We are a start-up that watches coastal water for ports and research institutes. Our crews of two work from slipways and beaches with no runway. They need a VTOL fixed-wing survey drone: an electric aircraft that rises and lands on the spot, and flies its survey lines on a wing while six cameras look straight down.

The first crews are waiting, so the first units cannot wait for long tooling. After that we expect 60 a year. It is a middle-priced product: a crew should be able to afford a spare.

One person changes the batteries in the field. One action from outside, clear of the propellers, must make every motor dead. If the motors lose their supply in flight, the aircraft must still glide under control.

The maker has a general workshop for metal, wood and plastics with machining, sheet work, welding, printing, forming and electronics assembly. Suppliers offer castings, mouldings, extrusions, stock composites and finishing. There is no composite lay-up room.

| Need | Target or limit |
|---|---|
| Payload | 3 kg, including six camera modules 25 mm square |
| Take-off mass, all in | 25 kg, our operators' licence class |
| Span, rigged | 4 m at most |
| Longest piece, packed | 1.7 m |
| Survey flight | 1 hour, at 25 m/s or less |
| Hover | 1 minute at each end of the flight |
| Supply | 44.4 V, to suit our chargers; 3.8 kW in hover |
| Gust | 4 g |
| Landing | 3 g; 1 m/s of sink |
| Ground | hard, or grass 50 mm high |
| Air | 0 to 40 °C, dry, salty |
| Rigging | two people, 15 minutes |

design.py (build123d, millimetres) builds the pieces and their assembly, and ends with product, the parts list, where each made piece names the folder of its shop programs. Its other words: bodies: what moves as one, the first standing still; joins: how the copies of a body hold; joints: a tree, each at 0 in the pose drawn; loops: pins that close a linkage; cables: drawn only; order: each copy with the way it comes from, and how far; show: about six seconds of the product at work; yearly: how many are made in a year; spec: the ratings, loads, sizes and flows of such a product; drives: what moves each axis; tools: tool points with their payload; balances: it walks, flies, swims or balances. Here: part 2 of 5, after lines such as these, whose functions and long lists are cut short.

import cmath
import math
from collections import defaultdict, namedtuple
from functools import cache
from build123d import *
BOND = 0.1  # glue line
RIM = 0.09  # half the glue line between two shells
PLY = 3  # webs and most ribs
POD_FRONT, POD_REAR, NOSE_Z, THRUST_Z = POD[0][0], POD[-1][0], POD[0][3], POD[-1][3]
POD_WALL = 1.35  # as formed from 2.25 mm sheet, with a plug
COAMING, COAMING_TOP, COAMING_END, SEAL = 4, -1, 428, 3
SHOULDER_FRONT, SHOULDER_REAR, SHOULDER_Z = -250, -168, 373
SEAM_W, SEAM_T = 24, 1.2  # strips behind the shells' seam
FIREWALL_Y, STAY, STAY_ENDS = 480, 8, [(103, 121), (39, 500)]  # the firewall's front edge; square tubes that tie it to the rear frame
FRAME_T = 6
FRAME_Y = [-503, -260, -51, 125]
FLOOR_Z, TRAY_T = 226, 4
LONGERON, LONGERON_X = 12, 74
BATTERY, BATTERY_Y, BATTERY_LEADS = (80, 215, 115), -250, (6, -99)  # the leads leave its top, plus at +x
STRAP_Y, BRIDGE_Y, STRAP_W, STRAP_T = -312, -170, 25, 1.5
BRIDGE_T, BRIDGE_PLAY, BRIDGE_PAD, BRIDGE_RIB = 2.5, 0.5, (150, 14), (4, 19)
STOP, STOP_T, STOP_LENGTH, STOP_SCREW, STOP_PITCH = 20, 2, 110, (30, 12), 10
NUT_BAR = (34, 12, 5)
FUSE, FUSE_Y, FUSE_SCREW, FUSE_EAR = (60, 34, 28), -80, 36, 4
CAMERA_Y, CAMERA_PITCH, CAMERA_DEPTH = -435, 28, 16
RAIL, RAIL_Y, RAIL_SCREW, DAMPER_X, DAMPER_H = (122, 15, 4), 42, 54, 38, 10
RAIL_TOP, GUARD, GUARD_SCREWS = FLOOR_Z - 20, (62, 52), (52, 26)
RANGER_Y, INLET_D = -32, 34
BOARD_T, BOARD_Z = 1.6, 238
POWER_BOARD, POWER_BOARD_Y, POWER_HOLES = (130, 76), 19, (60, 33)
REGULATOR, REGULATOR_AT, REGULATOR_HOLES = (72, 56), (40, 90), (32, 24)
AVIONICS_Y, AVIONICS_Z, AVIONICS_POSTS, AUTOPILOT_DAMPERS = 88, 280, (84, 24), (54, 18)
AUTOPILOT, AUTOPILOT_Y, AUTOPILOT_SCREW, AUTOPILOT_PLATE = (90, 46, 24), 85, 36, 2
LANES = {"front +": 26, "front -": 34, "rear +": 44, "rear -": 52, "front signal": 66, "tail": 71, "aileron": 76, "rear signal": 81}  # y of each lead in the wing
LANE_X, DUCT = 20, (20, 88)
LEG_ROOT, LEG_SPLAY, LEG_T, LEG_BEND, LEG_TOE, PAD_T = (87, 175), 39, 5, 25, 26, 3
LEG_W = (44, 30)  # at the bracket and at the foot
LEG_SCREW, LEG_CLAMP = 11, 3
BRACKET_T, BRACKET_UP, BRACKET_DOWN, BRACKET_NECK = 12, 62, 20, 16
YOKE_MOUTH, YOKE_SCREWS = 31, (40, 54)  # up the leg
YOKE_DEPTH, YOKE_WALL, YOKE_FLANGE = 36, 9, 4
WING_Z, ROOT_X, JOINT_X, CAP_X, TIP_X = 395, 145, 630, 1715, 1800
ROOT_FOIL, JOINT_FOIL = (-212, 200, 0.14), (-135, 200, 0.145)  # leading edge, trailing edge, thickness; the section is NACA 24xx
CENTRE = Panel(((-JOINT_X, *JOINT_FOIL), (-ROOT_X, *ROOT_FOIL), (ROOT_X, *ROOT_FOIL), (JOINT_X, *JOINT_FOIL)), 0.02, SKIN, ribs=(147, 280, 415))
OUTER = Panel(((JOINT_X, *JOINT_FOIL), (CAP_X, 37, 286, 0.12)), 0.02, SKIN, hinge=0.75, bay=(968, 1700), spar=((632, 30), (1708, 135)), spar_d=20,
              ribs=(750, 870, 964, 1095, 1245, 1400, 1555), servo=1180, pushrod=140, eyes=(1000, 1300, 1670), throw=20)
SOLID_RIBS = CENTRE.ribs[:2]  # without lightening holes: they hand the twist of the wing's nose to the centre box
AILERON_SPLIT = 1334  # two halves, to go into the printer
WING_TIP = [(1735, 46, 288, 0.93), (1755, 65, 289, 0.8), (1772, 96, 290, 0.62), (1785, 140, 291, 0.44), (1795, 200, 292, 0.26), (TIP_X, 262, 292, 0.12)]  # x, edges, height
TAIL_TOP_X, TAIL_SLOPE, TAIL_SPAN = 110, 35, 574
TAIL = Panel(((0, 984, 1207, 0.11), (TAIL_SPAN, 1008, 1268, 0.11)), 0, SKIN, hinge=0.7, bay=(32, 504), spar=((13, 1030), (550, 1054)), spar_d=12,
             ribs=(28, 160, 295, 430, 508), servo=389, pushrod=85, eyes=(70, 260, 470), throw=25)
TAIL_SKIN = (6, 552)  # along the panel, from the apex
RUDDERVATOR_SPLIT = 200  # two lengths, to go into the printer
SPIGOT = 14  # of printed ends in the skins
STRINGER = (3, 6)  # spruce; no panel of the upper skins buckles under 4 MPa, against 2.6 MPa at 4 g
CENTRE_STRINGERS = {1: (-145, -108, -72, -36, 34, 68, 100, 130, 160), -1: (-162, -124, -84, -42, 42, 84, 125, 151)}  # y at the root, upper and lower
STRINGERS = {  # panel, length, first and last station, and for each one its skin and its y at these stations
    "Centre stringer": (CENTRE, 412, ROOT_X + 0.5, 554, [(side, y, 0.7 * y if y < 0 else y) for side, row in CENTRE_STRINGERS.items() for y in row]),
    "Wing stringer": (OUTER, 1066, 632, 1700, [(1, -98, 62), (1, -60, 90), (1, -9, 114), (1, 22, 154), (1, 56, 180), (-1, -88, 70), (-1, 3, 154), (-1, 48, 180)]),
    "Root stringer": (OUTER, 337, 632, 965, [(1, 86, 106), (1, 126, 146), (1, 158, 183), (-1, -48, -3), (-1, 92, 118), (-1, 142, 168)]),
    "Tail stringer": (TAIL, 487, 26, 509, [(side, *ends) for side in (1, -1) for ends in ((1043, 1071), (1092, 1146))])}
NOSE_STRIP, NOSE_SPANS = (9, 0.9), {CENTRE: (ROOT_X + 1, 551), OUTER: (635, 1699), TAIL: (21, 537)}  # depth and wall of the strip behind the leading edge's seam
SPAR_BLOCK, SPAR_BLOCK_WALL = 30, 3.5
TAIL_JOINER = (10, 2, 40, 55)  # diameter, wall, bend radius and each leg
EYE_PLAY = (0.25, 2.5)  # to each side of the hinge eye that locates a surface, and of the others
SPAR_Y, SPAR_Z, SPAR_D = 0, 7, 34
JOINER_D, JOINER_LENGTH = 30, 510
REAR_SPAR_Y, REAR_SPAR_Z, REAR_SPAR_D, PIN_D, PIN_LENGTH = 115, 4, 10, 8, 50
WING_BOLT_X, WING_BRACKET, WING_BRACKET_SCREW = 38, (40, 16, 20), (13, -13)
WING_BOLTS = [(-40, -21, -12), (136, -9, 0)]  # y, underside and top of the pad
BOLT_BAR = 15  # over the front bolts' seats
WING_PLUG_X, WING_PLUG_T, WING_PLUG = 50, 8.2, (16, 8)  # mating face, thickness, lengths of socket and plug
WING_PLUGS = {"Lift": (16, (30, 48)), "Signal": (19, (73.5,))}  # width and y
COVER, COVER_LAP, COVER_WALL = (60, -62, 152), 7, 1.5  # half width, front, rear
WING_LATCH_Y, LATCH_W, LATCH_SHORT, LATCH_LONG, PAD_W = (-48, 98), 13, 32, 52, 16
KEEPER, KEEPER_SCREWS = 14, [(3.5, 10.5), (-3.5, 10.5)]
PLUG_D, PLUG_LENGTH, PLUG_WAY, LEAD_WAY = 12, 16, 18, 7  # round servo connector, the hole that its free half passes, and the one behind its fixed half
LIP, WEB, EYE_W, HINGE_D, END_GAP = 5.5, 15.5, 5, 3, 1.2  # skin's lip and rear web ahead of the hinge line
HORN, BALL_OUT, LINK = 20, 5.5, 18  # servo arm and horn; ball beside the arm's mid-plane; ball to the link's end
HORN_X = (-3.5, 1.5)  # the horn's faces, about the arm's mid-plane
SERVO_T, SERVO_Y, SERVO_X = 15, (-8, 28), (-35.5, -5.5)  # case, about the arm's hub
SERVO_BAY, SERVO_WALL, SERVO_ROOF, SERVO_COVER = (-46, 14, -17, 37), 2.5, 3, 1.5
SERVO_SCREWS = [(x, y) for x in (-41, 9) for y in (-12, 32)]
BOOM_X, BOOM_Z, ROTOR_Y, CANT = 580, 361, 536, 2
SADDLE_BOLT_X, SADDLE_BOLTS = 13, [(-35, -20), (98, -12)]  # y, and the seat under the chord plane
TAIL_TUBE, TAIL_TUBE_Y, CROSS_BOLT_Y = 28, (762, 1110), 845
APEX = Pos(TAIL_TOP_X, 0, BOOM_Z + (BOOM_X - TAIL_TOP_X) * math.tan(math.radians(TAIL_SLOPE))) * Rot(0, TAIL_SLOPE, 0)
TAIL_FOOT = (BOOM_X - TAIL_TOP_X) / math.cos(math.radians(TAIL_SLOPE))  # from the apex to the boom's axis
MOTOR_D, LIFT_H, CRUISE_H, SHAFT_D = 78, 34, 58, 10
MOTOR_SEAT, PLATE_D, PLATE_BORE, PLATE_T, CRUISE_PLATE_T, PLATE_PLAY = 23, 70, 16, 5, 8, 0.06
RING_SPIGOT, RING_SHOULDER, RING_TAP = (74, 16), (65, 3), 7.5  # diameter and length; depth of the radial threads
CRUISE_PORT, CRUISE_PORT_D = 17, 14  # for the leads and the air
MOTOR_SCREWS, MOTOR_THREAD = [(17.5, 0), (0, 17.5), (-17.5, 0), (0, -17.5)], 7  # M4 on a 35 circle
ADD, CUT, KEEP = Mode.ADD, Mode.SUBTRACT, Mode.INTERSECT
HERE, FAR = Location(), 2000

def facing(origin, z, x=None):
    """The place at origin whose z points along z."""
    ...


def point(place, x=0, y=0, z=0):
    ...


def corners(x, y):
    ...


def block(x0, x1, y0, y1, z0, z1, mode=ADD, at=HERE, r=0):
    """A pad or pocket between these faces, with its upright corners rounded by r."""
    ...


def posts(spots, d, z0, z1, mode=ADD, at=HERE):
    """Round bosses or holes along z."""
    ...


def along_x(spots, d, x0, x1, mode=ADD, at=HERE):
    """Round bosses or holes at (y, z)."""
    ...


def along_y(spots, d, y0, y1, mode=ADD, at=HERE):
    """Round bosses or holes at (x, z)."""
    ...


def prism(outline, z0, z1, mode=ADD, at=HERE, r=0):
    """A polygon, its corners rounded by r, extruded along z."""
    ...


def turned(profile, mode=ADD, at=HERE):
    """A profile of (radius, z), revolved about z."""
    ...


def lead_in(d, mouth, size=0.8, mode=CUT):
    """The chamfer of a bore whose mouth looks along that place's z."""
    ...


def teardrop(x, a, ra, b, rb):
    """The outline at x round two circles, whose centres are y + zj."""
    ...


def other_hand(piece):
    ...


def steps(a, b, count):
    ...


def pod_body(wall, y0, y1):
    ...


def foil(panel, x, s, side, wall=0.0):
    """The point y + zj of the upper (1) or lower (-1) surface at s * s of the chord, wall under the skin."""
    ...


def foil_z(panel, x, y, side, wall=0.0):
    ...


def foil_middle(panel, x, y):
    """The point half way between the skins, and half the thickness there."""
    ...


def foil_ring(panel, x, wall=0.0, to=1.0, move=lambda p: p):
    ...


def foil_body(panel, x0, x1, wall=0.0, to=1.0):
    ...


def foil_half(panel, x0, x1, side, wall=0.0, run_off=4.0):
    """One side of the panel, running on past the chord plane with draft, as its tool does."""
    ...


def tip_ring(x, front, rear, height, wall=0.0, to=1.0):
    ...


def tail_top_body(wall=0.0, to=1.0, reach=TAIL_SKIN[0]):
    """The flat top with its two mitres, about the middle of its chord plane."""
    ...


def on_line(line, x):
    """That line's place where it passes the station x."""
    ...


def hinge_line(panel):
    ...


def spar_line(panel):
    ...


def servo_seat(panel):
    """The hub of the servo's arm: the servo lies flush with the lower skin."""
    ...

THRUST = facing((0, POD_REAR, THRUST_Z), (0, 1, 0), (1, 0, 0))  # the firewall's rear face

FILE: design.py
def make_firewall():
    """A plug that follows the tail cone, with a bore for the motor ring and a fork for each stay."""
    (bore, depth), length = RING_SPIGOT, POD_REAR - FIREWALL_Y
    with BuildPart() as room:
        add(pod_body(POD_WALL + BOND + SEAM_T, FIREWALL_Y - 1, POD_REAR - depth))
        for side in (1, -1):
            block(side * (bore / 2 - 3), side * 70, -STAY / 2 - 2.5, STAY / 2 + 2.5, -length - 2, 0, CUT, THRUST)
    with BuildPart() as slots:
        block(-70, 70, -STAY / 2 - BOND, STAY / 2 + BOND, -length - 1, STAY_ENDS[1][1] + 1 - POD_REAR, at=THRUST)
        add(pod_body(POD_WALL + SEAM_T + 0.4, FIREWALL_Y - 2, POD_REAR - depth), mode=KEEP)
    with BuildPart() as wall:
        add(pod_body(POD_WALL + BOND, FIREWALL_Y, POD_REAR - BOND))
        add([room.part, slots.part], mode=CUT)
        posts([(0, 0)], bore + 0.2, -depth - 1, 0, CUT, THRUST)
        lead_in(bore + 0.2, THRUST, 0.4)
    return wall.part


def ring_screws():
    """On the motor ring's outside; z points out."""
    return [Rot(0, 0, turn) * facing((MOTOR_D / 2, 0, CRUISE_PLATE_T / 2), (1, 0, 0)) for turn in range(0, 360, 90)]


def make_motor_ring():
    """Bonded into the firewall. Its shoulder takes the thrust, and four screws from outside hold the cruise plate in it."""
    (spigot, depth), (shoulder, land), r = RING_SPIGOT, RING_SHOULDER, PLATE_D / 2
    with BuildPart() as ring:
        turned([(r + 0.5, CRUISE_PLATE_T), (r, CRUISE_PLATE_T - 0.5), (r, 0), (shoulder / 2, 0), (shoulder / 2, -land), (r, -land), (r, -depth), (spigot / 2 - 0.5, -depth),
                (spigot / 2, 0.5 - depth), (spigot / 2, 0), (MOTOR_D / 2 - 0.6, 0), (MOTOR_D / 2, 0.6), (MOTOR_D / 2, CRUISE_PLATE_T)])
        for place in ring_screws():
            posts([(0, 0)], 3.2, -6, 1, CUT, place)
    return ring.part


def make_cruise_plate():
    r = (PLATE_D - PLATE_PLAY) / 2
    with BuildPart() as plate:
        turned([(PLATE_BORE / 2, 0), (r - 0.6, 0), (r, 0.6), (r, CRUISE_PLATE_T), (PLATE_BORE / 2, CRUISE_PLATE_T)])
        posts(corners(CRUISE_PORT, CRUISE_PORT), CRUISE_PORT_D, 0, CRUISE_PLATE_T, CUT)
        with Locations(*[Pos(x, y) * Rot(180, 0, 0) for x, y in MOTOR_SCREWS]):
            CounterSinkHole(2.25, 4.5, CRUISE_PLATE_T, 90)
        for place in ring_screws():
            rim = place * Pos(0, 0, (PLATE_D - MOTOR_D) / 2)
            turned([(0, 1), (1.5, 1), (1.5, -RING_TAP), (1.25, -RING_TAP), (1.25, -RING_TAP - 1.25), (0, -RING_TAP - 2)], CUT, rim)  # M3
    return plate.part


def stop_screws():
    return [(side * STOP_SCREW[0], BATTERY_Y + end * (BATTERY[1] / 2 + STOP_SCREW[1])) for end in (-1, 1) for side in (1, -1)]


def make_battery_tray():
    with BuildPart() as tray:
        block(-88, 88, FRAME_Y[0] + FRAME_T / 2 + BOND, FRAME_Y[2] - BOND, 0, TRAY_T)
        block(-GUARD[0], GUARD[0], CAMERA_Y - GUARD[1], CAMERA_Y + GUARD[1], 0, TRAY_T, CUT, r=6)
        posts([(FUSE_SCREW, FUSE_Y), (-FUSE_SCREW, FUSE_Y)], 4.5, 0, TRAY_T, CUT)
        with BuildSketch():  # the stops shift with the packs, to set the balance
            with Locations(*stop_screws()), Locations((0, STOP_PITCH)):
                SlotCenterToCenter(2 * STOP_PITCH, 4.5, rotation=90)
        extrude(amount=TRAY_T, mode=CUT)
        for y in (STRAP_Y, BRIDGE_Y):
            for side in (1, -1):
                block(side * BATTERY[0], side * 90, y - STRAP_W / 2 - 0.2, y + STRAP_W / 2 + 0.2, 0, TRAY_T, CUT)
        for x, y in corners(36, 42):
            block(x - 24, x + 24, BATTERY_Y + y - 34, BATTERY_Y + y + 34, 0, TRAY_T, CUT, r=12)
    return tray.part


BRIDGE_ROOF = BATTERY[2] + 0.7 * SEAL + BOND  # its pad is squeezed by 30%


def make_battery_bridge():
    """The packs' rear ends slide in under it, so that the only strap lies in the hatchway. Its feet are bonded to the longerons."""
    w, half, foot, front = BATTERY[0], STRAP_W / 2, -TRAY_T - LONGERON, Plane.XZ.location
    inner, outer, (rib, deep) = w + BRIDGE_PLAY, w + BRIDGE_PLAY + BRIDGE_T, BRIDGE_RIB
    with BuildPart() as bridge:
        prism([(outer, foot), (outer, BRIDGE_ROOF + 2), (0, BRIDGE_ROOF + 2), (0, BRIDGE_ROOF), (inner, BRIDGE_ROOF), (inner, 0), (w + BOND, 0), (w + BOND, foot)], -half, half, at=front)
        prism([(0, BRIDGE_ROOF + 1), (inner + 1, BRIDGE_ROOF + 1), (inner + 1, foot), (outer + 3, foot), (inner + deep, BRIDGE_ROOF), (inner + deep, BRIDGE_ROOF + deep / 2),
               (inner + deep / 2, BRIDGE_ROOF + deep), (0, BRIDGE_ROOF + deep)], -rib / 2, rib / 2, at=front)
        prism([(inner, -half), (inner + 3, -half - 8), (outer + 2, -half - 8), (outer, -half)], 1, BRIDGE_ROOF + 2)  # lead-ins, at the side and on top
        lip = BATTERY[2] + BRIDGE_PLAY
        prism([(4 - half, lip), (-half, lip), (-half - 8, lip + 4), (-half - 8, lip + 5.5), (4 - half, BRIDGE_ROOF + 1)], 0, outer, at=Plane.YZ.location)
        mirror(about=Plane.YZ)
    return bridge.part


def make_bridge_pad():
    with BuildPart() as pad:
        block(-BRIDGE_PAD[0] / 2, BRIDGE_PAD[0] / 2, -BRIDGE_PAD[1] / 2, BRIDGE_PAD[1] / 2, -SEAL, 0, r=2)
    return pad.part


def make_battery_stop():
    with BuildPart() as stop:
        prism([(0, 0), (STOP, 0), (STOP, STOP_T), (STOP_T, STOP_T), (STOP_T, STOP), (0, STOP)], -STOP_LENGTH / 2, STOP_LENGTH / 2, at=Plane.YZ.location)
        posts([(side * STOP_SCREW[0], STOP_SCREW[1]) for side in (1, -1)], 4.5, 0, STOP_T, CUT)
    return stop.part


def make_nut_bar():
    """Bonded under the tray; it gives a stop's thumb screw three places."""
    with BuildPart() as bar:
        block(-NUT_BAR[0] / 2, NUT_BAR[0] / 2, -NUT_BAR[1] / 2, NUT_BAR[1] / 2, -NUT_BAR[2], 0)
        posts([(k * STOP_PITCH, 0) for k in (-1, 0, 1)], 4, -NUT_BAR[2], 0, CUT)  # M4
    return bar.part


def board_screws():
    regulators = [(side * REGULATOR_AT[0] + x, REGULATOR_AT[1] + y) for side in (1, -1) for x, y in corners(*REGULATOR_HOLES)]
    return [(x, POWER_BOARD_Y + y) for x, y in corners(*POWER_HOLES)] + regulators


def deck_posts():
    return [(x, AVIONICS_Y + y) for x, y in corners(*AVIONICS_POSTS)]


RANGER_SCREWS = [(18, RANGER_Y), (-18, RANGER_Y)]


def make_equipment_tray():
    front, rear = FRAME_Y[2] + BOND, FRAME_Y[3] - FRAME_T / 2 - BOND
    with BuildPart() as tray:
        block(-89, 89, front, rear, 0, 2, r=4)
        for side in (1, -1):
            block(side * 82.5, side * 85.5, front + 8, rear - 4, 0, 12)
            block(side * 34, side * 62, 72, 108, 0, 2, CUT, r=6)
        block(-50, 50, -10, 48, 0, 2, CUT, r=10)
        posts(board_screws(), 7, 0, BOARD_Z - FLOOR_Z)
        posts(deck_posts(), 9, 0, AVIONICS_Z - FLOOR_Z)
        posts(board_screws(), 2.3, 0, 20, CUT)
        posts(deck_posts(), 2.3, AVIONICS_Z - FLOOR_Z - 10, AVIONICS_Z - FLOOR_Z, CUT)
        posts(RANGER_SCREWS, 3.4, 0, 2, CUT)
        posts([(0, RANGER_Y)], 10, 0, 2, CUT)
    return tray.part


def make_avionics_deck():
    with BuildPart() as deck:
        block(-100, 100, -30, 30, 0, PLY, r=5)
        posts(corners(*AVIONICS_POSTS) + [(x, y + AUTOPILOT_Y - AVIONICS_Y) for x, y in corners(*AUTOPILOT_DAMPERS)], 3.2, 0, PLY, CUT)
        block(-42, 42, -16, 16, 0, PLY, CUT, r=8)
    return deck.part


def make_autopilot_plate():
    with BuildPart() as plate:
        block(-60, 60, -24, 24, 0, AUTOPILOT_PLATE, r=5)
        posts(corners(*AUTOPILOT_DAMPERS) + [(AUTOPILOT_SCREW, 0), (-AUTOPILOT_SCREW, 0)], 3.4, 0, AUTOPILOT_PLATE, CUT)
        block(-28, 28, -14, 14, 0, AUTOPILOT_PLATE, CUT, r=5)
    return plate.part


def make_payload_rail():
    with BuildPart() as rail:
        block(-RAIL[0] / 2, RAIL[0] / 2, -RAIL[1] / 2, RAIL[1] / 2, 0, RAIL[2])
        posts([(RAIL_SCREW, 0), (-RAIL_SCREW, 0)], 4.5, 0, RAIL[2], CUT)
        posts([(DAMPER_X, 0), (-DAMPER_X, 0)], 3, 0, RAIL[2], CUT)  # M3
    return rail.part


def make_payload_hanger():
    """Bonded under the tray: the rails hang from it, and the guard lies on it."""
    x0, x1, half, drop = GUARD_SCREWS[0] - 4.5, LONGERON_X - LONGERON / 2 - BOND, RAIL_Y + 7, RAIL_TOP - FLOOR_Z
    rails, guard = ([(x, y), (x, -y)] for x, y in ((RAIL_SCREW, RAIL_Y), GUARD_SCREWS))
    with BuildPart() as hanger:
        block(x0, x1, -half, half, -2.5, 0)
        block(x1 - 2, x1, -half, half, -LONGERON, 0)
        posts(rails, 12, drop, 0)
        posts(guard, 8.5, -7, 0)
        posts(rails, 5, drop, drop + 10, CUT)  # M4 heat-set inserts
        posts(guard, 4, -7, 0, CUT)  # M3 heat-set inserts
    return hanger.part


def make_camera_guard():
    """Flush with the tray: the packs are set down on it, and slide aft."""
    with BuildPart() as guard:
        block(0.3 - GUARD[0], GUARD[0] - 0.3, 0.3 - GUARD[1], GUARD[1] - 0.3, 0, TRAY_T, r=6)
        with Locations(*[(x, y, TRAY_T) for x, y in corners(*GUARD_SCREWS)]):
            CounterSinkHole(1.7, 3.4, TRAY_T, 90)
    return guard.part


def camera_spots():
    return [(CAMERA_PITCH * i, CAMERA_PITCH * j / 2) for j in (-1, 1) for i in (-1, 0, 1)]


MODULE, MODULE_H, LID_T = 25, 14, 2


def make_camera_housing():
    w, h = 1.5 * CAMERA_PITCH + 0.5, CAMERA_PITCH + 0.5
    with BuildPart() as housing:
        block(-w, w, -h, h, -CAMERA_DEPTH, 0, r=2)
        block(-DAMPER_X - 7, DAMPER_X + 7, -RAIL_Y - 7, RAIL_Y + 7, 0, 2.5, r=6)
        for x, y in camera_spots():
            block(-MODULE / 2 - 0.15, MODULE / 2 + 0.15, -MODULE / 2 - 0.15, MODULE / 2 + 0.15, 2 - CAMERA_DEPTH, 3, CUT, Pos(x, y))
        posts(camera_spots(), 15, -CAMERA_DEPTH, 0, CUT)
        posts(corners(DAMPER_X, RAIL_Y), 3.4, 0, 3, CUT)
    return housing.part


def make_camera_lid():
    reach = CAMERA_DEPTH + 0.5 - MODULE_H - 0.7 * SEAL
    with BuildPart() as lid:
        block(-DAMPER_X - 7, DAMPER_X + 7, -RAIL_Y - 7, RAIL_Y + 7, 0, LID_T, r=6)
        posts(camera_spots(), 20, -reach, 0)  # rims that press the pads onto the modules
        posts(camera_spots(), 17.6, -reach, LID_T, CUT)
        posts(corners(DAMPER_X, RAIL_Y), 3.4, 0, LID_T, CUT)
    return lid.part


def make_camera_pad():
    with BuildPart() as pad:
        turned([(7.5, 0), (11.5, 0), (11.5, SEAL), (7.5, SEAL)])
    return pad.part


def make_wing_bracket():
    w, d, h = WING_BRACKET
    with BuildPart() as bracket:
        block(-w / 2, w / 2, -d / 2, d / 2, -h, 0)
        posts([(0, 0)], 6, -h, 0, CUT)  # M6
        along_y([(side * WING_BRACKET_SCREW[0], WING_BRACKET_SCREW[1]) for side in (1, -1)], 4, -d, d, CUT)  # M4
    return bracket.part


BRACKET_HEEL, BRACKET_HOLE_Z = 6, -7


def make_leg_bracket():
    """The leg lies on a flat side, and the neck is bonded into its socket."""
    w, neck = LEG_W[0] / 2, BRACKET_NECK / 2
    with BuildPart() as bracket:
        half = [(w, -BRACKET_DOWN), (w, BRACKET_HEEL), (neck, BRACKET_HEEL), (neck, BRACKET_UP)]
        prism(half + [(-y, z) for y, z in half[::-1]], -BRACKET_T / 2, BRACKET_T / 2, at=Plane.YZ.location, r=4.5)
        along_x([(side * LEG_SCREW, BRACKET_HOLE_Z) for side in (1, -1)], 5, -BRACKET_T, BRACKET_T, CUT)  # M5
    return bracket.part


def make_leg_yoke():
    """A beam with a socket at each end, in which the moments of two legs cancel. Its face y = 0 lies on the frame."""
    leg, top = Pos(LEG_ROOT[0], LEG_W[0] / 2, LEG_ROOT[1]) * Rot(0, -LEG_SPLAY, 0), FLOOR_Z - 0.5
    whole = lambda half: [(p.X, p.Z) for p in half] + [(-p.X, p.Z) for p in half[::-1]]
    level = lambda x, z: point(leg, x, 0, (z - point(leg, x).Z) / math.cos(math.radians(LEG_SPLAY)))
    heel, inner = point(leg, -BRACKET_T - YOKE_FLANGE, 0, YOKE_MOUTH), -BRACKET_T - YOKE_WALL
    with BuildPart() as socket:
        block(-BRACKET_T - BOND, BOND, -BRACKET_NECK / 2 - BOND, BRACKET_NECK / 2 + BOND, 0, BRACKET_UP + BOND, at=leg)
        with BuildSketch(Plane(leg * Pos(-BRACKET_T / 2, 0, YOKE_MOUTH - 1))):
            Rectangle(BRACKET_T + 4, BRACKET_NECK + 4)
        extrude(amount=3, taper=45)  # lead-in
        along_y([(-BRACKET_T / 2, BRACKET_UP - 2.5)], 3, 0, YOKE_DEPTH, at=leg)  # vent for the glue
        along_y([(-BRACKET_T / 2, up) for up in YOKE_SCREWS], 5, -LEG_W[0] / 2, 11 - LEG_W[0] / 2, at=leg)  # M4 heat-set inserts
    with BuildPart() as yoke:
        prism(whole([heel, point(leg, YOKE_WALL, 0, YOKE_MOUTH), level(YOKE_WALL, top)]), -YOKE_DEPTH, 0, at=Plane.XZ.location, r=2)
        prism(whole([level(inner, heel.Z + YOKE_FLANGE), level(inner, top - YOKE_FLANGE)]), -YOKE_DEPTH, -3, CUT, Plane.XZ.location, 4)
        add([socket.part, other_hand(socket.part)], mode=CUT)
    return yoke.part


def leg_length():
    """From the leg's place down to its bend, so that the pad stands on the ground."""
    splay = math.radians(LEG_SPLAY)
    return (LEG_ROOT[1] - PAD_T - (LEG_BEND + LEG_T) * (1 - math.sin(splay))) / math.cos(splay)


def leg_outline(length):
    half = [(LEG_W[0] / 2 - 2, BRACKET_HEEL), (LEG_W[0] / 2 - 2, -BRACKET_DOWN), (LEG_W[1] / 2, 25 - leg_length()), (LEG_W[1] / 2, -length)]
    return half + [(-y, z) for y, z in half[::-1]]


def make_leg():
    knee, turn = leg_length(), 90 - LEG_SPLAY
    with BuildPart() as leg:
        prism(leg_outline(knee), 0, LEG_T, at=Plane.YZ.location)
        bend = Axis((LEG_T + LEG_BEND, 0, -knee), (0, -1, 0))
        end = leg.faces().sort_by(Axis.Z)[0]
        revolve(end, bend, turn)
        extrude(end.rotate(bend, turn), LEG_TOE)
        along_x([(side * LEG_SCREW, BRACKET_HOLE_Z) for side in (1, -1)], 5.5, 0, LEG_T, CUT)
    return leg.part


def make_leg_clamp():
    with BuildPart() as plate:
        block(-LEG_W[0] / 2, LEG_W[0] / 2, -BRACKET_DOWN, BRACKET_HEEL, -LEG_CLAMP / 2, LEG_CLAMP / 2, at=Plane.YZ.location, r=4.5)
        along_x([(side * LEG_SCREW, BRACKET_HOLE_Z) for side in (1, -1)], 5.5, -LEG_CLAMP, LEG_CLAMP, CUT)
    return plate.part


def make_foot_pad():
    with BuildPart() as pad:
        block(-LEG_TOE / 2 + 1, LEG_TOE / 2 - 1, -LEG_W[1] / 2, LEG_W[1] / 2, 0, PAD_T, r=3)
    return pad.part


# ---------------------------------------------------------------- Wing and tail: skins

def wing_latch_seat(y):
    """On the joint, over the upper skin; y points outboard."""
    top = lambda x, y: Vector(x, y, foil_z(CENTRE, x, y, 1) + 0.5)
    span, chord = top(JOINT_X, y) - top(JOINT_X - LATCH_SHORT, y), top(JOINT_X, y + 1) - top(JOINT_X, y - 1)
    return facing(top(JOINT_X, y), span.cross(chord), span.cross(span.cross(chord)))


def cover_latch_seat():
    return Pos(0, COVER[1], foil_z(CENTRE, 0, COVER[1], 1) + COVER_WALL + 0.5)


def plan(place, x0, x1, y0, y1):
    """A rectangle of that place, seen from above."""
    return [tuple(point(place, x, y))[:2] for x, y in ((x0, y0), (x1, y0), (x1, y1), (x0, y1))]


ROUTED = 2.2  # radius in the corners of routed openings


def skin_openings(panel, side):
    """What the router cuts out of a skin: outlines, and round holes as (x, y, diameter)."""
    pad = PAD_W / 2 + 0.3
    if panel is not CENTRE:
        lips = [tuple(on_line(hinge_line(panel) * Pos(0, -LIP, 0), x).position)[:2] for x in panel.bay]
        horn = plan(on_line(hinge_line(panel), panel.servo), HORN_X[0] - 2.5, HORN_X[1] + 2.5, -LIP - 6, -LIP)
        bay = [lips[0], *[horn[k] for k in (3, 0, 1, 2) if side < 0], lips[1], *[(x, foil(panel, x, 1, 1).real + 10) for x, _ in lips[::-1]]]
        servo = plan(servo_seat(panel), *(v + way * 0.25 for v, way in zip(SERVO_BAY, (-1, 1, -1, 1))))
        keepers = [plan(Pos(JOINT_X, y), -10, KEEPER + 2.3, -pad, pad) for y in WING_LATCH_Y if panel is OUTER]
        return [bay] + (keepers if side > 0 else [servo]), []
    notch = [plan(HERE, -ROOT_X, ROOT_X, ROOT_FOIL[0] - 10, SHOULDER_REAR)]
    if side > 0:
        w, front, rear = COVER[0] - COVER_LAP, COVER[1] + COVER_LAP, COVER[2] - COVER_LAP
        half = [(pad, COVER[1] - LATCH_SHORT - 2.3), (pad, front), (w, front), (w, rear)]
        latches = [plan(Pos(hand * JOINT_X, y), -LATCH_SHORT - 2.3, LATCH_SHORT + 2.3, -pad, pad) for hand in (1, -1) for y in WING_LATCH_Y]
        return notch + [half + [(-x, y) for x, y in half[::-1]]] + latches, []
    ducts = [plan(Pos(x, 0), -w, w, *DUCT) for x, w in ((0, 32), (BOOM_X, 20), (-BOOM_X, 20))]
    bolts = [(hand * WING_BOLT_X, y, 17) for hand in (1, -1) for y, _, _ in WING_BOLTS]
    return notch + ducts, bolts + [(hand * BOOM_X + way * SADDLE_BOLT_X, y, 14) for hand in (1, -1) for way in (1, -1) for y, _ in SADDLE_BOLTS]


def skin_span(panel):
    return TAIL_SKIN if panel is TAIL else (panel.rows[0][0] + 0.2, panel.rows[-1][0] - 0.2)


@cache
def skin(panel, side):
    x0, x1 = skin_span(panel)
    outlines, holes = skin_openings(panel, side)
    with BuildPart() as shell:
        add(foil_half(panel, x0, x1, side))
        add(foil_half(panel, x0 - 1, x1 + 1, side, panel.wall), mode=CUT)
        split(bisect_by=Plane.XY.offset(side * RIM), keep=Keep.TOP if side > 0 else Keep.BOTTOM)
        for outline in outlines:
            prism(outline, -50, 50, CUT, r=ROUTED)
        for x, y, d in holes:
            posts([(x, y)], d, -50, 50, CUT)
    return shell.part


def make_centre_upper_skin():
    return skin(CENTRE, 1)


def make_centre_lower_skin():
    return skin(CENTRE, -1)


def make_left_wing_upper_skin():
    return skin(OUTER, 1)


def make_right_wing_upper_skin():
    return other_hand(make_left_wing_upper_skin())


def make_left_wing_lower_skin():
    return skin(OUTER, -1)


def make_right_wing_lower_skin():
    return other_hand(make_left_wing_lower_skin())


def make_left_tail_upper_skin():
    return skin(TAIL, 1)


def make_right_tail_upper_skin():
    return other_hand(make_left_tail_upper_skin())


def make_left_tail_lower_skin():
    return skin(TAIL, -1)


def make_right_tail_lower_skin():
    return other_hand(make_left_tail_lower_skin())


# ---------------------------------------------------------------- Wing and tail: structure

def web_front(panel, x):
    return on_line(hinge_line(panel) * Pos(0, -WEB - PLY, 0), x).position.Y


@cache
def stringers(panel):
    """Name, skin, length and place of each stringer; x runs along its glue face, and z into the wing."""
    found = []
    for name, (owner, length, x0, x1, rows) in STRINGERS.items():
        for side, y0, y1 in rows * (owner is panel):
            under = lambda x, y: Vector(x, y, foil_z(panel, x, y, side, panel.wall + BOND))
            a, b = under(x0, y0), under(x1, y1)
            middle = (a + b) / 2
            proud = Vector(0, 0, side * max(side * (middle - under(middle.X, middle.Y)).Z, 0))
            across = under(middle.X, middle.Y + 1) - under(middle.X, middle.Y - 1)
            found.append((name, side, length, facing(a - proud, across.cross(b - a) * side, b - a)))
    return found


def make_stringer(name):
    half = STRINGERS[name][1] / 2
    with BuildPart() as stringer:
        block(-half, half, -STRINGER[0] / 2, STRINGER[0] / 2, 0, STRINGER[1])
    return stringer.part


def notch(place, x0, x1, wider=0.0):
    """A stringer's seat, which flares toward the skin."""
    w, floor = (STRINGER[0] + wider) / 2 + BOND, STRINGER[1] + BOND
    prism([(w, floor), (-w, floor), (-w - 1.6, -2), (w + 1.6, -2)], x0, x1, CUT, place * Plane.YZ.location)


def squared(line, x):
    """That line's place at the station x, turned square to the span."""
    inward = Plane(line).z_dir
    return facing(on_line(line, x).position, (0, inward.Y, inward.Z), (1, 0, 0))


def fingers(x0, x1, spots):
    """Printed stringers under the centre wing's skins; spots: the skin, and y at both ends."""
    for side, *ys in spots:
        rings = [[Vector(x, y + dy, foil_z(CENTRE, x, y + dy, side, CENTRE.wall + 0.15) - side * dz) for dy, dz in ((-1, 0), (1, 0), (0.6, 5.2), (-0.6, 5.2))] for x, y in zip((x0, x1), ys)]
        add(Solid.make_loft([Wire.make_polygon(ring) for ring in rings], True))


def nose_frame(panel):
    """x runs along the leading edge from the nose strip's inner end, and z points forward."""
    a, b = (Vector(x, foil(panel, x, 0, 1).real) for x in NOSE_SPANS[panel])
    return facing(a, (b - a).cross(Vector(0, 0, 1)), b - a)


def nose_body(panel, wall, depth):
    """The leading edge as far back as depth, wall under the skin's glue line; it runs on past both ends of the strip."""
    x0, x1 = NOSE_SPANS[panel]
    straight = panel._replace(rows=panel.rows[-2:])
    with BuildPart() as nose:
        add(nose_frame(panel).inverse() * foil_body(straight, x0 - 8, x1 + 8, panel.wall + BOND + wall, 0.12))
        split(bisect_by=Plane.XY.offset(-depth))
    return nose.part


@cache
def make_nose_strip(panel):
    """Both skins lap onto it."""
    (depth, wall), (x0, x1) = NOSE_STRIP, NOSE_SPANS[panel]
    with BuildPart() as strip:
        block(2, math.floor((x1 - x0) / Plane(nose_frame(panel)).x_dir.X), -20, 20, -depth, 0)
        add(nose_body(panel, 0, depth + 1), mode=KEEP)
        add(nose_body(panel, wall, depth + 1), mode=CUT)
    return strip.part


def spar_web_notch(x, side):
    """The height at which a spar web and a rib halve each other."""
    return (foil_z(CENTRE, x, SPAR_Y, side, CENTRE.wall + BOND) + SPAR_Z + side * SPAR_D / 2) / 2


def make_spar_web(side):
    """It ties the upper (1) or lower (-1) skin to the centre spar."""
    x0, x1, spar = CENTRE.ribs[0] + PLY / 2 + BOND, NOSE_SPANS[CENTRE][1], SPAR_Z + side * (SPAR_D / 2 + 0.05)
    with BuildPart() as web:
        prism([(x0, spar), (x1, spar), *[(x, foil_z(CENTRE, x, SPAR_Y, side, CENTRE.wall + 0.15)) for x in steps(x1, x0, 4)]], -PLY / 2, PLY / 2, at=Plane.XZ.location)
        for x in CENTRE.ribs[1:]:
            block(x - PLY / 2 - BOND, x + PLY / 2 + BOND, -PLY, PLY, SPAR_Z, spar_web_notch(x, side) + side * BOND, CUT)
    return web.part

@cache
def make_left_spar_block():
    """It hands the panel's bending from the spar to the joiner's end."""
    x1 = OUTER.ribs[1] - FRAME_T / 2 - BOND
    x0, spar = x1 - SPAR_BLOCK, on_line(spar_line(OUTER), x1 - SPAR_BLOCK / 2)
    with BuildPart() as tie:
        along_x([(0, 0)], OUTER.spar_d + 2 * SPAR_BLOCK_WALL, -SPAR_BLOCK, SPAR_BLOCK, at=spar)
        block(x0, x1, -100, 100, -50, 50, KEEP)
        along_x([(SPAR_Y, SPAR_Z)], JOINER_D + 2 * SPAR_BLOCK_WALL, x0, x1)
        block(x0, x1, SPAR_Y, spar.position.Y, spar.position.Z - 12, spar.position.Z + 12)
        along_x([(spar.position.Y / 2 + 2.5, spar.position.Z)], 14, x0, x1, CUT)
        along_x([(SPAR_Y, SPAR_Z)], JOINER_D + 0.1, x0, x1, CUT)
        along_x([(0, 0)], OUTER.spar_d + 0.2, -SPAR_BLOCK, SPAR_BLOCK, CUT, spar)
        lead_in(JOINER_D + 0.1, facing((x0, SPAR_Y, SPAR_Z), (-1, 0, 0)), 0.6)
        lead_in(OUTER.spar_d + 0.2, on_line(spar, x1 + 1.2) * Rot(0, 90, 0), 2.4)
    return tie.part


def make_right_spar_block():
    return other_hand(make_left_spar_block())


def make_rib(panel, x):
    """The rib at station x, with holes for the tubes that pass it and lightening holes between them."""
    t = FRAME_T if panel is OUTER and x == OUTER.ribs[1] else PLY  # the joiner's end bears on the thick one
    thin = x + t / 2 * (-1 if panel is TAIL else 1)
    tubes = [(SPAR_Y, SPAR_Z, SPAR_D + 0.2), (REAR_SPAR_Y, REAR_SPAR_Z, REAR_SPAR_D + 0.2)]
    if panel is not CENTRE:
        tubes = [(SPAR_Y, SPAR_Z, JOINER_D + 0.1)] * (panel is OUTER and x < JOINT_X + JOINER_LENGTH / 2) + [(*tuple(on_line(spar_line(panel), x).position)[1:], panel.spar_d + BOND + 0.1 * t)]
    front, rear = foil(panel, thin, 0, 1).real, foil(panel, thin, math.sqrt(0.92), 1).real
    with BuildPart() as rib:
        extrude(Pos(-thin, 0, 0) * Face(foil_ring(panel, thin, panel.wall + BOND, 0.92)), t / 2, both=True)
        if panel.bay and panel.bay[0] < x < panel.bay[1]:
            rear = min(web_front(panel, x - t / 2), web_front(panel, x + t / 2)) - 0.03
            block(-t, t, rear, FAR, -50, 50, CUT)
        for y, z, d in tubes:
            along_x([(y, z)], d, -t, t, CUT)
        block(-t, t, -FAR, front + NOSE_STRIP[0] + 0.4, -50, 50, CUT)
        for _, _, length, line in stringers(panel):
            if line.position.X < x < point(line, length).X:
                notch(Pos(-x, 0) * squared(line, x), -t, t, (t + 0.5) * abs(Plane(line).x_dir.Y))
        for side in (1, -1) * (panel is CENTRE and x > CENTRE.ribs[0]):
            block(-t, t, SPAR_Y - PLY / 2 - BOND, SPAR_Y + PLY / 2 + BOND, spar_web_notch(x, side), side * 50, CUT)
        bounds = [front + 10, *(y + way * d / 2 for y, _, d in tubes for way in (-1, 1)), min(rear, front + 0.86 * (foil(panel, thin, 1, 1).real - front) - 12)]
        for y0, y1 in zip(bounds[::2], bounds[1::2]):
            ra, rb = (max(min(foil_middle(panel, thin, y)[1] - 10.5, 15), 2.5) for y in (y0 + 12, y1 - 12))
            if panel is CENTRE and y0 < LANES["tail"] < y1:
                block(DUCT[0] + 2, DUCT[1], SPAR_Z - 7, SPAR_Z + 6, -t, t, CUT, Plane.YZ.location, 5)
            elif y1 - y0 > 22 + ra + rb + abs(ra - rb) and not (panel is CENTRE and x in SOLID_RIBS):
                extrude(Face(teardrop(0, foil_middle(panel, thin, y0 + 7 + ra)[0], ra, foil_middle(panel, thin, y1 - 7 - rb)[0], rb)), t, both=True, mode=CUT)
    return rib.part


def web_place(panel):
    return hinge_line(panel) * Pos(0, -WEB - PLY / 2, 0) * Rot(0, 0, -90)


def make_rear_web(panel):
    """It closes the bay of the control surface and carries the hinge eyes."""
    flat = web_place(panel).inverse()
    line = hinge_line(panel) * Pos(0, -WEB, 0)
    ends = [on_line(line, x).position for x in (panel.bay[0] - 2, panel.bay[1] + (2 if panel is TAIL else 0.5))]
    edge = lambda p, side: tuple(point(flat, p.X, p.Y, foil_z(panel, p.X, p.Y, side, panel.wall + BOND)))[1:]
    with BuildPart() as web:
        prism([edge(ends[0], -1), edge(ends[1], -1), edge(ends[1], 1), edge(ends[0], 1)], -PLY / 2, PLY / 2, at=Plane.YZ.location)
        for x in panel.eyes:
            block(-PLY, PLY, -EYE_W / 2 - BOND, EYE_W / 2 + BOND, -2 - BOND, 2 + BOND, CUT, Pos(0, (flat * on_line(hinge_line(panel), x)).position.Y))
    return web.part


def pilots(seat, spots, d=1.7, depth=8):
    """Holes for thread-forming screws."""
    posts(spots, d, -depth, 1, CUT, seat)


def latch_screws(length):
    return [(0, -7), (0, 5 - length)]


def make_centre_box():
    """The frame in the middle of the wing: it ties both spars to the four wing bolts, and holds the sockets of the wing's leads."""
    w, front, rear, seat = COVER[0] + 6, COVER[1] - LATCH_SHORT - 6, COVER[2], cover_latch_seat()
    with BuildPart() as box:
        block(-w, w, front, rear, -40, 50)
        block(-w + 3, w - 3, front + 3, rear - 3, -40, 50, CUT, r=3)
        for y, _, top in WING_BOLTS:
            block(-w + 1, w - 1, y - 6, y + 6, -40, top)
        y, _, top = WING_BOLTS[0]  # the front pair carries the pod, so its bar is deep
        block(-w + 1, w - 1, y - 5, y + 5, -40, top + BOLT_BAR)
        posts([(WING_BOLT_X, y), (-WING_BOLT_X, y)], 22, -40, top + BOLT_BAR)
        posts([(WING_BOLT_X, y), (-WING_BOLT_X, y)], 13, top, top + BOLT_BAR, CUT)
        for side in (1, -1):
            along_x([(SPAR_Y, SPAR_Z)], SPAR_D + 5, side * (w - 12), side * w)
            block(side * (w - 1.5), side * w, SHOULDER_REAR + 2, max(CENTRE_STRINGERS[1]) + 3, -40, 50)
        add(foil_body(CENTRE, -w - 1, w + 1, CENTRE.wall + BOND, 0.95), mode=KEEP)
        for hand in (1, -1):
            fingers(hand * (w - 1), hand * ROOT_X, [(side, y, y) for side, row in CENTRE_STRINGERS.items() for y in (*row, SPAR_Y)])
        block(-PAD_W / 2, PAD_W / 2, front + 1, COVER[1] - 10, seat.position.Z - 14, seat.position.Z - 4)
        block(-PAD_W / 2, PAD_W / 2, -LATCH_SHORT - 2, -0.5, -10, 0, at=seat, r=ROUTED)
        pilots(seat, latch_screws(LATCH_SHORT))
        for y, under, top in WING_BOLTS:
            posts([(WING_BOLT_X, y), (-WING_BOLT_X, y)], 16, under, top)
            posts([(WING_BOLT_X, y), (-WING_BOLT_X, y)], 6.6, under, top, CUT)
        along_x([(SPAR_Y, SPAR_Z)], SPAR_D + 0.2, -w, w, CUT)
        along_x([(REAR_SPAR_Y, REAR_SPAR_Z)], REAR_SPAR_D + 0.2, -w, w, CUT)
        high = WING_PLUG_T / 2 + BOND
        for side in (1, -1):
            block(side * (w - 12), side * w, DUCT[0] - 2, DUCT[1] - 2, SPAR_Z - high - 2, SPAR_Z + high + 2)
        for wide, spots in WING_PLUGS.values():
            for y in spots:
                block(-w, w, y - wide / 2 - BOND, y + wide / 2 + BOND, SPAR_Z - high, SPAR_Z + high, CUT)
        along_x([(-70, SPAR_Z + 1)], 36, -w, w, CUT)
    return box.part


COVER_HOOK = 6  # how far the cover slides forward onto its hooks


def make_wing_cover():
    w, front, rear, seat = COVER[0], COVER[1], COVER[2], cover_latch_seat()
    guide, spar = w - COVER_LAP - 0.15, REAR_SPAR_D / 2 + BOND
    under = foil_z(CENTRE, 0, front + COVER_LAP, 1, CENTRE.wall + BOND)
    with BuildPart() as cover:
        block(-w, w, front, rear, 0, 60, r=6)
        add(foil_body(CENTRE, -w - 1, w + 1, -0.03), mode=CUT)
        for side in (1, -1):
            block(side * (guide - 1.5), side * guide, 30, 100, foil_z(CENTRE, 0, 100, 1) - 3, 60)
            edge = front + COVER_LAP + BOND
            tongue = [(edge, 60), (edge, under), (edge - COVER_HOOK + 2, under), (edge - COVER_HOOK + 1, under - 1), (edge - COVER_HOOK + 1, under - 2.5), (edge + 3, under - 2.5), (edge + 3, 60)]
            prism(tongue, side * 30 - 8, side * 30 + 8, at=Plane.YZ.location)
        hook = [(spar, 50), (spar, -spar), (-0.5, -spar), (-0.5, -spar - 2.5), (spar + 3, -spar - 2.5), (spar + 3, 50)]
        prism(hook, -15, 15, at=Pos(0, REAR_SPAR_Y, REAR_SPAR_Z) * Plane.YZ.location)
        add(foil_body(CENTRE, -w - 1, w + 1, -COVER_WALL), mode=KEEP)
        block(-PAD_W / 2, PAD_W / 2, 0.2, KEEPER + 2, -9, 0, at=seat, r=ROUTED)
        pilots(seat, KEEPER_SCREWS)
    return cover.part


def joint_holes(x0, x1, spar, pin, plug, mouth):
    """The bores of the wing joint, with their lead-ins: spar, incidence pin and servo connector."""
    for y, z, d, start in ((SPAR_Y, SPAR_Z, spar, x0), (REAR_SPAR_Y, REAR_SPAR_Z, pin, x0), (LANES["aileron"], SPAR_Z, plug, JOINT_X - PLUG_LENGTH)):
        along_x([(y, z)], d + 0.2, start, x1, CUT)
        lead_in(d + 0.2, facing((JOINT_X, y, z), (mouth, 0, 0)), 0.6)


def latch_pads(x0, x1, screws):
    """Pads that stand through the upper skin beside the joint."""
    for y in WING_LATCH_Y:
        seat = wing_latch_seat(y)
        with BuildPart() as pad:
            block(x0, x1, y - PAD_W / 2, y + PAD_W / 2, seat.position.Z - 10, 60, r=ROUTED)
            split(bisect_by=Plane(seat), keep=Keep.BOTTOM)
        add(pad.part)
        pilots(seat, screws)


@cache
def make_left_end_rib():
    """It closes the centre wing, and carries the saddle's inserts and the latches."""
    inner, bolts = BOOM_X - 28, [BOOM_X - SADDLE_BOLT_X, BOOM_X + SADDLE_BOLT_X]
    with BuildPart() as rib:
        block(JOINT_X - 3, JOINT_X, -200, 250, -40, 50)
        block(inner, inner + 2.5, -200, 250, -40, 50)
        for y, _ in SADDLE_BOLTS:
            block(inner, JOINT_X, y - 1.5, y + 1.5, -40, 50)
            posts([(x, y) for x in bolts], 12, -40, 4)
        along_x([(SPAR_Y, SPAR_Z)], SPAR_D + 4, inner, JOINT_X)
        along_x([(REAR_SPAR_Y, REAR_SPAR_Z)], REAR_SPAR_D + 4, inner, JOINT_X)
        along_x([(LANES["aileron"], SPAR_Z), (REAR_SPAR_Y, REAR_SPAR_Z)], 16, JOINT_X - PLUG_LENGTH - 2, JOINT_X)
        prism([(x, foil(CENTRE, x, 0, 1).real + y) for x, y in ((inner, -5), (JOINT_X, -5), (JOINT_X, 5), (inner, 5))], -40, 50)  # backs the leading edge's seam
        add(foil_body(CENTRE, inner - 1, JOINT_X + 1, CENTRE.wall + BOND, 0.96), mode=KEEP)
        fingers(inner + 1, JOINT_X - 1, [(side, y, y) for side in (1, -1) for y in (-70, 20, 56)] + [(1, 142, 142), (-1, 138, 138)])
        for _, _, length, line in stringers(CENTRE):
            notch(line, length - 12, length + 0.3)
        along_x([(LANES["aileron"], SPAR_Z)], LEAD_WAY, JOINT_X - PLUG_LENGTH - 2, JOINT_X, CUT)
        for y, seat in SADDLE_BOLTS:
            posts([(x, y) for x in bolts], 13, seat, seat + 12)
            posts([(x, y) for x in bolts], 6, seat, seat + 11, CUT)  # M5 heat-set inserts
        latch_pads(JOINT_X - LATCH_SHORT - 2, JOINT_X - 0.3, latch_screws(LATCH_SHORT))
        block(DUCT[0] + 2, DUCT[1], SPAR_Z - 7, SPAR_Z + 6, inner - 1, inner + 4, CUT, Plane.YZ.location, 5)
        joint_holes(inner, JOINT_X, SPAR_D, REAR_SPAR_D, PLUG_D, 1)
        along_x([(-85, SPAR_Z - 2)], 22, inner, JOINT_X, CUT)
    return rib.part


def make_right_end_rib():
    return other_hand(make_left_end_rib())


@cache
def make_left_root_rib():
    with BuildPart() as rib:
        block(JOINT_X, JOINT_X + 4, -200, 250, -40, 50)
        along_x([(SPAR_Y, SPAR_Z)], JOINER_D + 4, JOINT_X, JOINT_X + 25)
        along_x([(0, 0)], OUTER.spar_d + 4, 1, 23, at=spar_line(OUTER))
        along_x([(REAR_SPAR_Y, REAR_SPAR_Z)], 14, JOINT_X, JOINT_X + PIN_LENGTH / 2)
        block(JOINT_X, JOINT_X + 22, SPAR_Y, OUTER.spar[0][1], SPAR_Z - 10, SPAR_Z + 9)  # ties the spar to the joiner
        add(foil_body(OUTER, JOINT_X - 1, JOINT_X + 40, OUTER.wall + BOND, 0.96), mode=KEEP)
        latch_pads(JOINT_X + 0.3, JOINT_X + KEEPER + 2, KEEPER_SCREWS)
        joint_holes(JOINT_X, JOINT_X + 30, JOINER_D - BOND, PIN_D, PLUG_WAY, -1)
        for *_, line in stringers(OUTER):
            notch(line, -0.3, 30)
        along_x([(0, 0)], OUTER.spar_d + 0.2, -10, 30, CUT, spar_line(OUTER))
        along_x([(-85, SPAR_Z - 2)], 26, JOINT_X, JOINT_X + 4, CUT)
    return rib.part


def make_right_root_rib():
    return other_hand(make_left_root_rib())


@cache
def make_left_wing_tip():
    with BuildPart() as tip:
        add(Solid.make_loft([foil_ring(OUTER, CAP_X), *(tip_ring(*row) for row in WING_TIP)]))
        extrude(Face(foil_ring(OUTER, CAP_X, OUTER.wall + BOND, 0.9)), SPIGOT, dir=-Plane(spar_line(OUTER)).x_dir)
        room = [(CAP_X + 2, OUTER.rows[-1][1] + 1, OUTER.rows[-1][2], 0.99), *WING_TIP[:3]]
        add(Solid.make_loft([tip_ring(x, front + 3, rear, height, 1.4, 0.85) for x, front, rear, height in room]), mode=CUT)
        spar = on_line(spar_line(OUTER), CAP_X)
        for a, ra, b, rb in ((-82, 6, -26, 11), (24, 10, 48, 8)):  # windows, which also let the powder out
            ends = [foil_middle(OUTER, CAP_X, spar.position.Y + y)[0] for y in (a, b)]
            extrude(Face(teardrop(CAP_X - SPIGOT, ends[0], ra, ends[1], rb)), SPIGOT + 3, dir=(1, 0, 0), mode=CUT)
        along_x([(0, 0)], OUTER.spar_d + 0.2, -SPIGOT - 3, -1, CUT, spar)
    return tip.part


def make_right_wing_tip():
    return other_hand(make_left_wing_tip())


def tail_corner():
    """Where the left panel's spar meets the top's: x runs along the top, and the panel's spar turns toward y. And the angle between them."""
    spar = Plane(APEX * on_line(spar_line(TAIL), 0))
    return facing(spar.origin, Vector(1, 0, 0).cross(spar.x_dir), (1, 0, 0)), spar.x_dir.get_angle(Vector(1, 0, 0))


def joiner_tangent():
    return TAIL_JOINER[2] * math.tan(math.radians(tail_corner()[1] / 2))


def make_tail_joiner():
    """A bent tube, bonded into both spars, that carries them round the tail's corner."""
    d, wall, radius, leg = TAIL_JOINER
    with BuildPart() as joiner:
        with BuildLine() as way:
            first = Line((-joiner_tangent() - leg, 0), (-joiner_tangent(), 0))
            bend = JernArc(first @ 1, first % 1, radius, tail_corner()[1])
            Line(bend @ 1, bend @ 1 + (bend % 1) * leg)
        with BuildSketch(Plane(first @ 0, z_dir=(1, 0, 0))):
            Circle(d / 2)
            Circle(d / 2 - wall, mode=CUT)
        sweep(path=way.line)
    return joiner.part


TOP_SPAR_X = TAIL_TOP_X - TAIL.spar[0][0]


@cache
def make_left_tail_top():
    drop = Pos(0, 0, -APEX.position.Z) * APEX
    start, y, r = TAIL_SKIN[0] - 0.2, tail_corner()[0].position.Y, TAIL_JOINER[0] / 2 + 0.2
    with BuildPart() as spigot:
        add(foil_body(TAIL, start - 1, start + SPIGOT, TAIL.wall + BOND, 0.9))
    with BuildPart() as windows:
        along_x([(0, 0)], TAIL.spar_d + 0.2, -11, 30, at=spar_line(TAIL))
        extrude(Face(teardrop(start - 3, 1052, 9.5, 1164, 2.8)), SPIGOT + 4, dir=(1, 0, 0))
        extrude(Face(teardrop(start - 3, 996, 4, 1011, 7)), SPIGOT + 4, dir=(1, 0, 0))
    with BuildPart() as rib:
        block(-2, 2, 0, FAR, -30, 30)
        extrude(Face(teardrop(-3, 1052, 7, 1150, 2.5)), 6, dir=(1, 0, 0), mode=CUT)
        block(0, TOP_SPAR_X, y - 0.6, y + 0.6, -30, 30)
        along_x([(y, 0)], TAIL.spar_d + 2.6, 0, TOP_SPAR_X)
    with BuildPart() as room:
        add(tail_top_body(1, 0.94, start - 2))
        add(rib.part, mode=CUT)
    with BuildPart() as top:
        add(tail_top_body(reach=start))
        add(drop * spigot.part)
        add([room.part, drop * windows.part], mode=CUT)
        split(bisect_by=Plane.YZ.offset(RIM))
        along_x([(y, 0)], TAIL.spar_d + 0.2, 0, TOP_SPAR_X + 1, CUT)
        lead_in(TAIL.spar_d + 0.2, facing((0, y, 0), (-1, 0, 0)), 0.6)
        way = [(TAIL_TOP_X, r), (TAIL_TOP_X, 0), (TAIL_TOP_X + 30, -30 * math.tan(math.radians(TAIL_SLOPE))), (TAIL_TOP_X + 30, r)]
        prism(way, -y - r - 1, r - y, CUT, Plane.XZ.location)  # the joiner's way in, which the skin covers
    return top.part


def make_right_tail_top():
    return other_hand(make_left_tail_top())


@cache
def make_left_tail_socket():
    """The foot of the tail panel, with its bore for the tail tube."""
    _, front, rear, _ = TAIL.rows[-1]
    axis, start, floor = facing((TAIL_FOOT, 0, 0), (0, 1, 0), (1, 0, 0)), TAIL_SKIN[1] + 0.2, TAIL_TUBE_Y[1] + BOND
    with BuildPart() as socket:
        with BuildSketch(Plane(axis * Plane.XZ.location)):
            with BuildLine():
                Polyline((4, rear + 6), (0, rear + 6), (0, front - 2), (15.7, front - 2), (16.5, front + 6), (16.5, floor + 50))
                TangentArc((16.5, floor + 50), (4, rear + 6), tangent=(0, 1))
            make_face()
        revolve(axis=Axis(axis.position, (0, 1, 0)))
        add(foil_body(TAIL, start, TAIL_FOOT - 1))
        add(foil_body(TAIL, start - SPIGOT, start, TAIL.wall + BOND, 0.9))
        along_x([(0, 0)], TAIL.spar_d + 5, -38, -5, at=on_line(spar_line(TAIL), TAIL.spar[1][0]))
        turned([(0, front - 3), (TAIL_TUBE / 2 + BOND, front - 3), (TAIL_TUBE / 2 + BOND, floor), (13, floor), (13, floor + 3), (14.5, floor + 5), (14.5, floor + 55), (9, rear - 35), (0, rear - 35)], CUT, axis)
        lead_in(TAIL_TUBE + 0.2, facing((TAIL_FOOT, front - 2, 0), (0, -1, 0)), 0.5)
        extrude(Face(teardrop(start - SPIGOT, floor + 16, 9, floor + 85, 4)), SPIGOT + 16, dir=(1, 0, 0), mode=CUT)  # the servo lead's way
        extrude(Face(teardrop(start - SPIGOT, 1076, 10.5, floor - 8, 10)), SPIGOT + 3, dir=(1, 0, 0), mode=CUT)
        along_x([(0, 0)], TAIL.spar_d + 0.2, -40, 0.2, CUT, on_line(spar_line(TAIL), TAIL.spar[1][0]))
        lead_in(TAIL.spar_d + 0.2, on_line(spar_line(TAIL), TAIL.spar[1][0]) * Pos(-38, 0) * Rot(0, -90, 0), 0.6)
    return socket.part


def make_right_tail_socket():
    return other_hand(make_left_tail_socket())


# ---------------------------------------------------------------- Control surfaces

def surface_ring(panel, x, wall=0.0):
    """A round nose about the hinge, and straight flanks to the trailing edge."""
    hinge = on_line(hinge_line(panel), x).position
    nose, radius = complex(hinge.Y, hinge.Z), foil_middle(panel, x, hinge.Y)[1] - BOND
    edge = foil(panel, x, 1, 1).real - 1
    return teardrop(x, nose, radius - wall, edge + (nose - edge) * wall / (radius - 1), 1)


def control_surface(panel, x0, x1, spigot=0):
    """A hollow surface from x0 to x1; spigot: 1 with one at its outer end, -1 with its seat at the inner end."""
    body = lambda a, b, wall=0.0: Solid.make_loft([surface_ring(panel, x, wall) for x in (a, b)], True)
    hinge, eyes = hinge_line(panel), [x for x in panel.eyes if x0 < x < x1]
    horn = [panel.servo] * (x0 < panel.servo < x1)
    nearest = min(panel.eyes, key=lambda x: abs(x - panel.servo))  # the eye by the horn locates it, and the others float
    slots = {x: EYE_W / 2 + EYE_PLAY[x != nearest] for x in eyes}
    webs = sorted([(x - slot - 3.5, x + slot + 3.5) for x, slot in slots.items()] + [(x + HORN_X[0] - 1.5, x + HORN_X[1] + 1.5) for x in horn])
    bounds = [x0 + (-1 if spigot < 0 else 1.5), *(x for web in webs for x in web), x1 - 1.5]
    with BuildPart() as surface:
        add(body(x0, x1))
        if spigot > 0:
            add(body(x1, x1 + 5, 1.12))
        for x in horn:
            extrude(on_line(hinge, x) * Face(teardrop(sum(HORN_X) / 2, complex(7, -1), 6.5, -1j * HORN, 4.5)), (HORN_X[1] - HORN_X[0]) / 2, both=True)
            along_x([(0, -HORN)], 3.2, *HORN_X, CUT, on_line(hinge, x))
        for a, b in zip(bounds[::2], bounds[1::2]):
            add(body(a, b, 1), mode=CUT)
        for x, slot in slots.items():
            prism([(2, 0), (-14, 14), (-14, -14)], -slot, slot, CUT, on_line(hinge, x) * Plane.YZ.location)
            along_x([(0, 0)], 8.4, -slot, slot, CUT, on_line(hinge, x))
        along_x([(0, 0)], HINGE_D + 0.2, -10, FAR, CUT, hinge)
        along_x([(13, -0.5)], 6, -10, FAR, CUT, hinge)  # lets the powder out
    return surface.part


@cache
def make_left_inner_aileron():
    return control_surface(OUTER, OUTER.bay[0] + END_GAP, AILERON_SPLIT, 1)


def make_right_inner_aileron():
    return other_hand(make_left_inner_aileron())


@cache
def make_left_outer_aileron():
    return control_surface(OUTER, AILERON_SPLIT + BOND, OUTER.bay[1] - END_GAP, -1)


def make_right_outer_aileron():
    return other_hand(make_left_outer_aileron())


@cache
def make_left_ruddervator_tip():
    return control_surface(TAIL, TAIL.bay[0] + END_GAP, RUDDERVATOR_SPLIT, 1)


def make_right_ruddervator_tip():
    return other_hand(make_left_ruddervator_tip())


@cache
def make_left_ruddervator():
    return control_surface(TAIL, RUDDERVATOR_SPLIT + BOND, TAIL.bay[1] - END_GAP, -1)


def make_right_ruddervator():
    return other_hand(make_left_ruddervator())


def make_hinge_eye():
    with BuildPart() as eye:
        along_x([(0, 0)], 7.4, -EYE_W / 2, EYE_W / 2)
        block(-EYE_W / 2, EYE_W / 2, -WEB - PLY - 3, 0, -2, 2)
        chamfer(eye.edges().group_by(Axis.Y)[0], 0.6)
        block(-9, 9, -WEB + BOND, -WEB + 2, -6, 6)
        along_x([(0, 0)], HINGE_D + 0.25, -EYE_W, EYE_W, CUT)
    return eye.part


SERVO_EARS = (-17, -9, 6)  # flat lugs: their edges along the output's axis, and their reach
SERVO_EAR_Z = (-1, 1)  # their faces, amid the case so that it serves on either side
SERVO_EAR_SCREWS = [(sum(SERVO_EARS[:2]) / 2, y + way * SERVO_EARS[2] / 2) for y, way in zip(SERVO_Y, (-1, 1))]


def servo_frame(panel):
    """A pocket that the servo is screwed into, bonded under the upper skin"""
    x0, x1, y0, y1 = SERVO_BAY
    floor, roof, wall = -SERVO_T / 2, SERVO_T / 2, SERVO_WALL
    with BuildPart() as frame:
        block(x0, x1, y0, y1, floor, 60, r=ROUTED)
        add(servo_seat(panel).inverse() * foil_body(panel, panel.servo - 80, panel.servo + 60, panel.wall + BOND, 0.9), mode=KEEP)
        block(x0, x1, y0, y1, floor, 0, r=ROUTED)
        block(x0 + wall, x1 - wall, y0 + wall, y1 - wall, roof + SERVO_ROOF, 60, CUT, r=3)
        block(SERVO_X[0] - 0.15, SERVO_X[1] + 0.15, SERVO_Y[0] - 0.15, SERVO_Y[1] + 0.15, floor, roof, CUT)
        block(SERVO_EARS[0] - 0.15, SERVO_EARS[1] + 0.15, SERVO_Y[0] - SERVO_EARS[2] - 0.3, SERVO_Y[1] + SERVO_EARS[2] + 0.3, floor, SERVO_EAR_Z[1], CUT)
        block(SERVO_X[1], x1 - 2, SERVO_Y[0] - 1.5, SERVO_Y[1] - 5, floor, roof, CUT)
        block(x0 - 1, SERVO_X[0], SERVO_Y[0] + 4, SERVO_Y[1] - 4, floor, roof, CUT)  # open to the mouth, so that the servo goes in with its lead plugged
        posts(SERVO_SCREWS, 1.7, floor, floor + 8, CUT)
        posts(SERVO_EAR_SCREWS, 1.7, floor, SERVO_EAR_Z[1] + 5.5, CUT)
        for _, side, length, line in stringers(panel):
            if side > 0:
                way = servo_seat(panel).inverse() * line
                step = STRINGER[0] if abs(on_line(way, x0).position.Y - y0) < STRINGER[0] else 0  # one that runs along the front wall lies on top of it
                notch(way * Pos(0, step), 0, length, 2 * step)
    return frame.part


@cache
def make_left_wing_servo_frame():
    return servo_frame(OUTER)


def make_right_wing_servo_frame():
    return other_hand(make_left_wing_servo_frame())


@cache
def make_left_tail_servo_frame():
    return servo_frame(TAIL)


def make_right_tail_servo_frame():
    return other_hand(make_left_tail_servo_frame())


def make_servo_cover():
    """Its x is the thickness, so that it serves on either side."""
    flat = Rot(0, -90, 0)
    with BuildPart() as cover:
        block(*SERVO_BAY, -SERVO_COVER / 2, SERVO_COVER / 2, at=flat, r=ROUTED)
        block(-2.5, 2.5, -10, 10, -1, 1, CUT, flat, 1)
        posts(SERVO_SCREWS, 2.4, -1, 1, CUT, flat)
    return cover.part
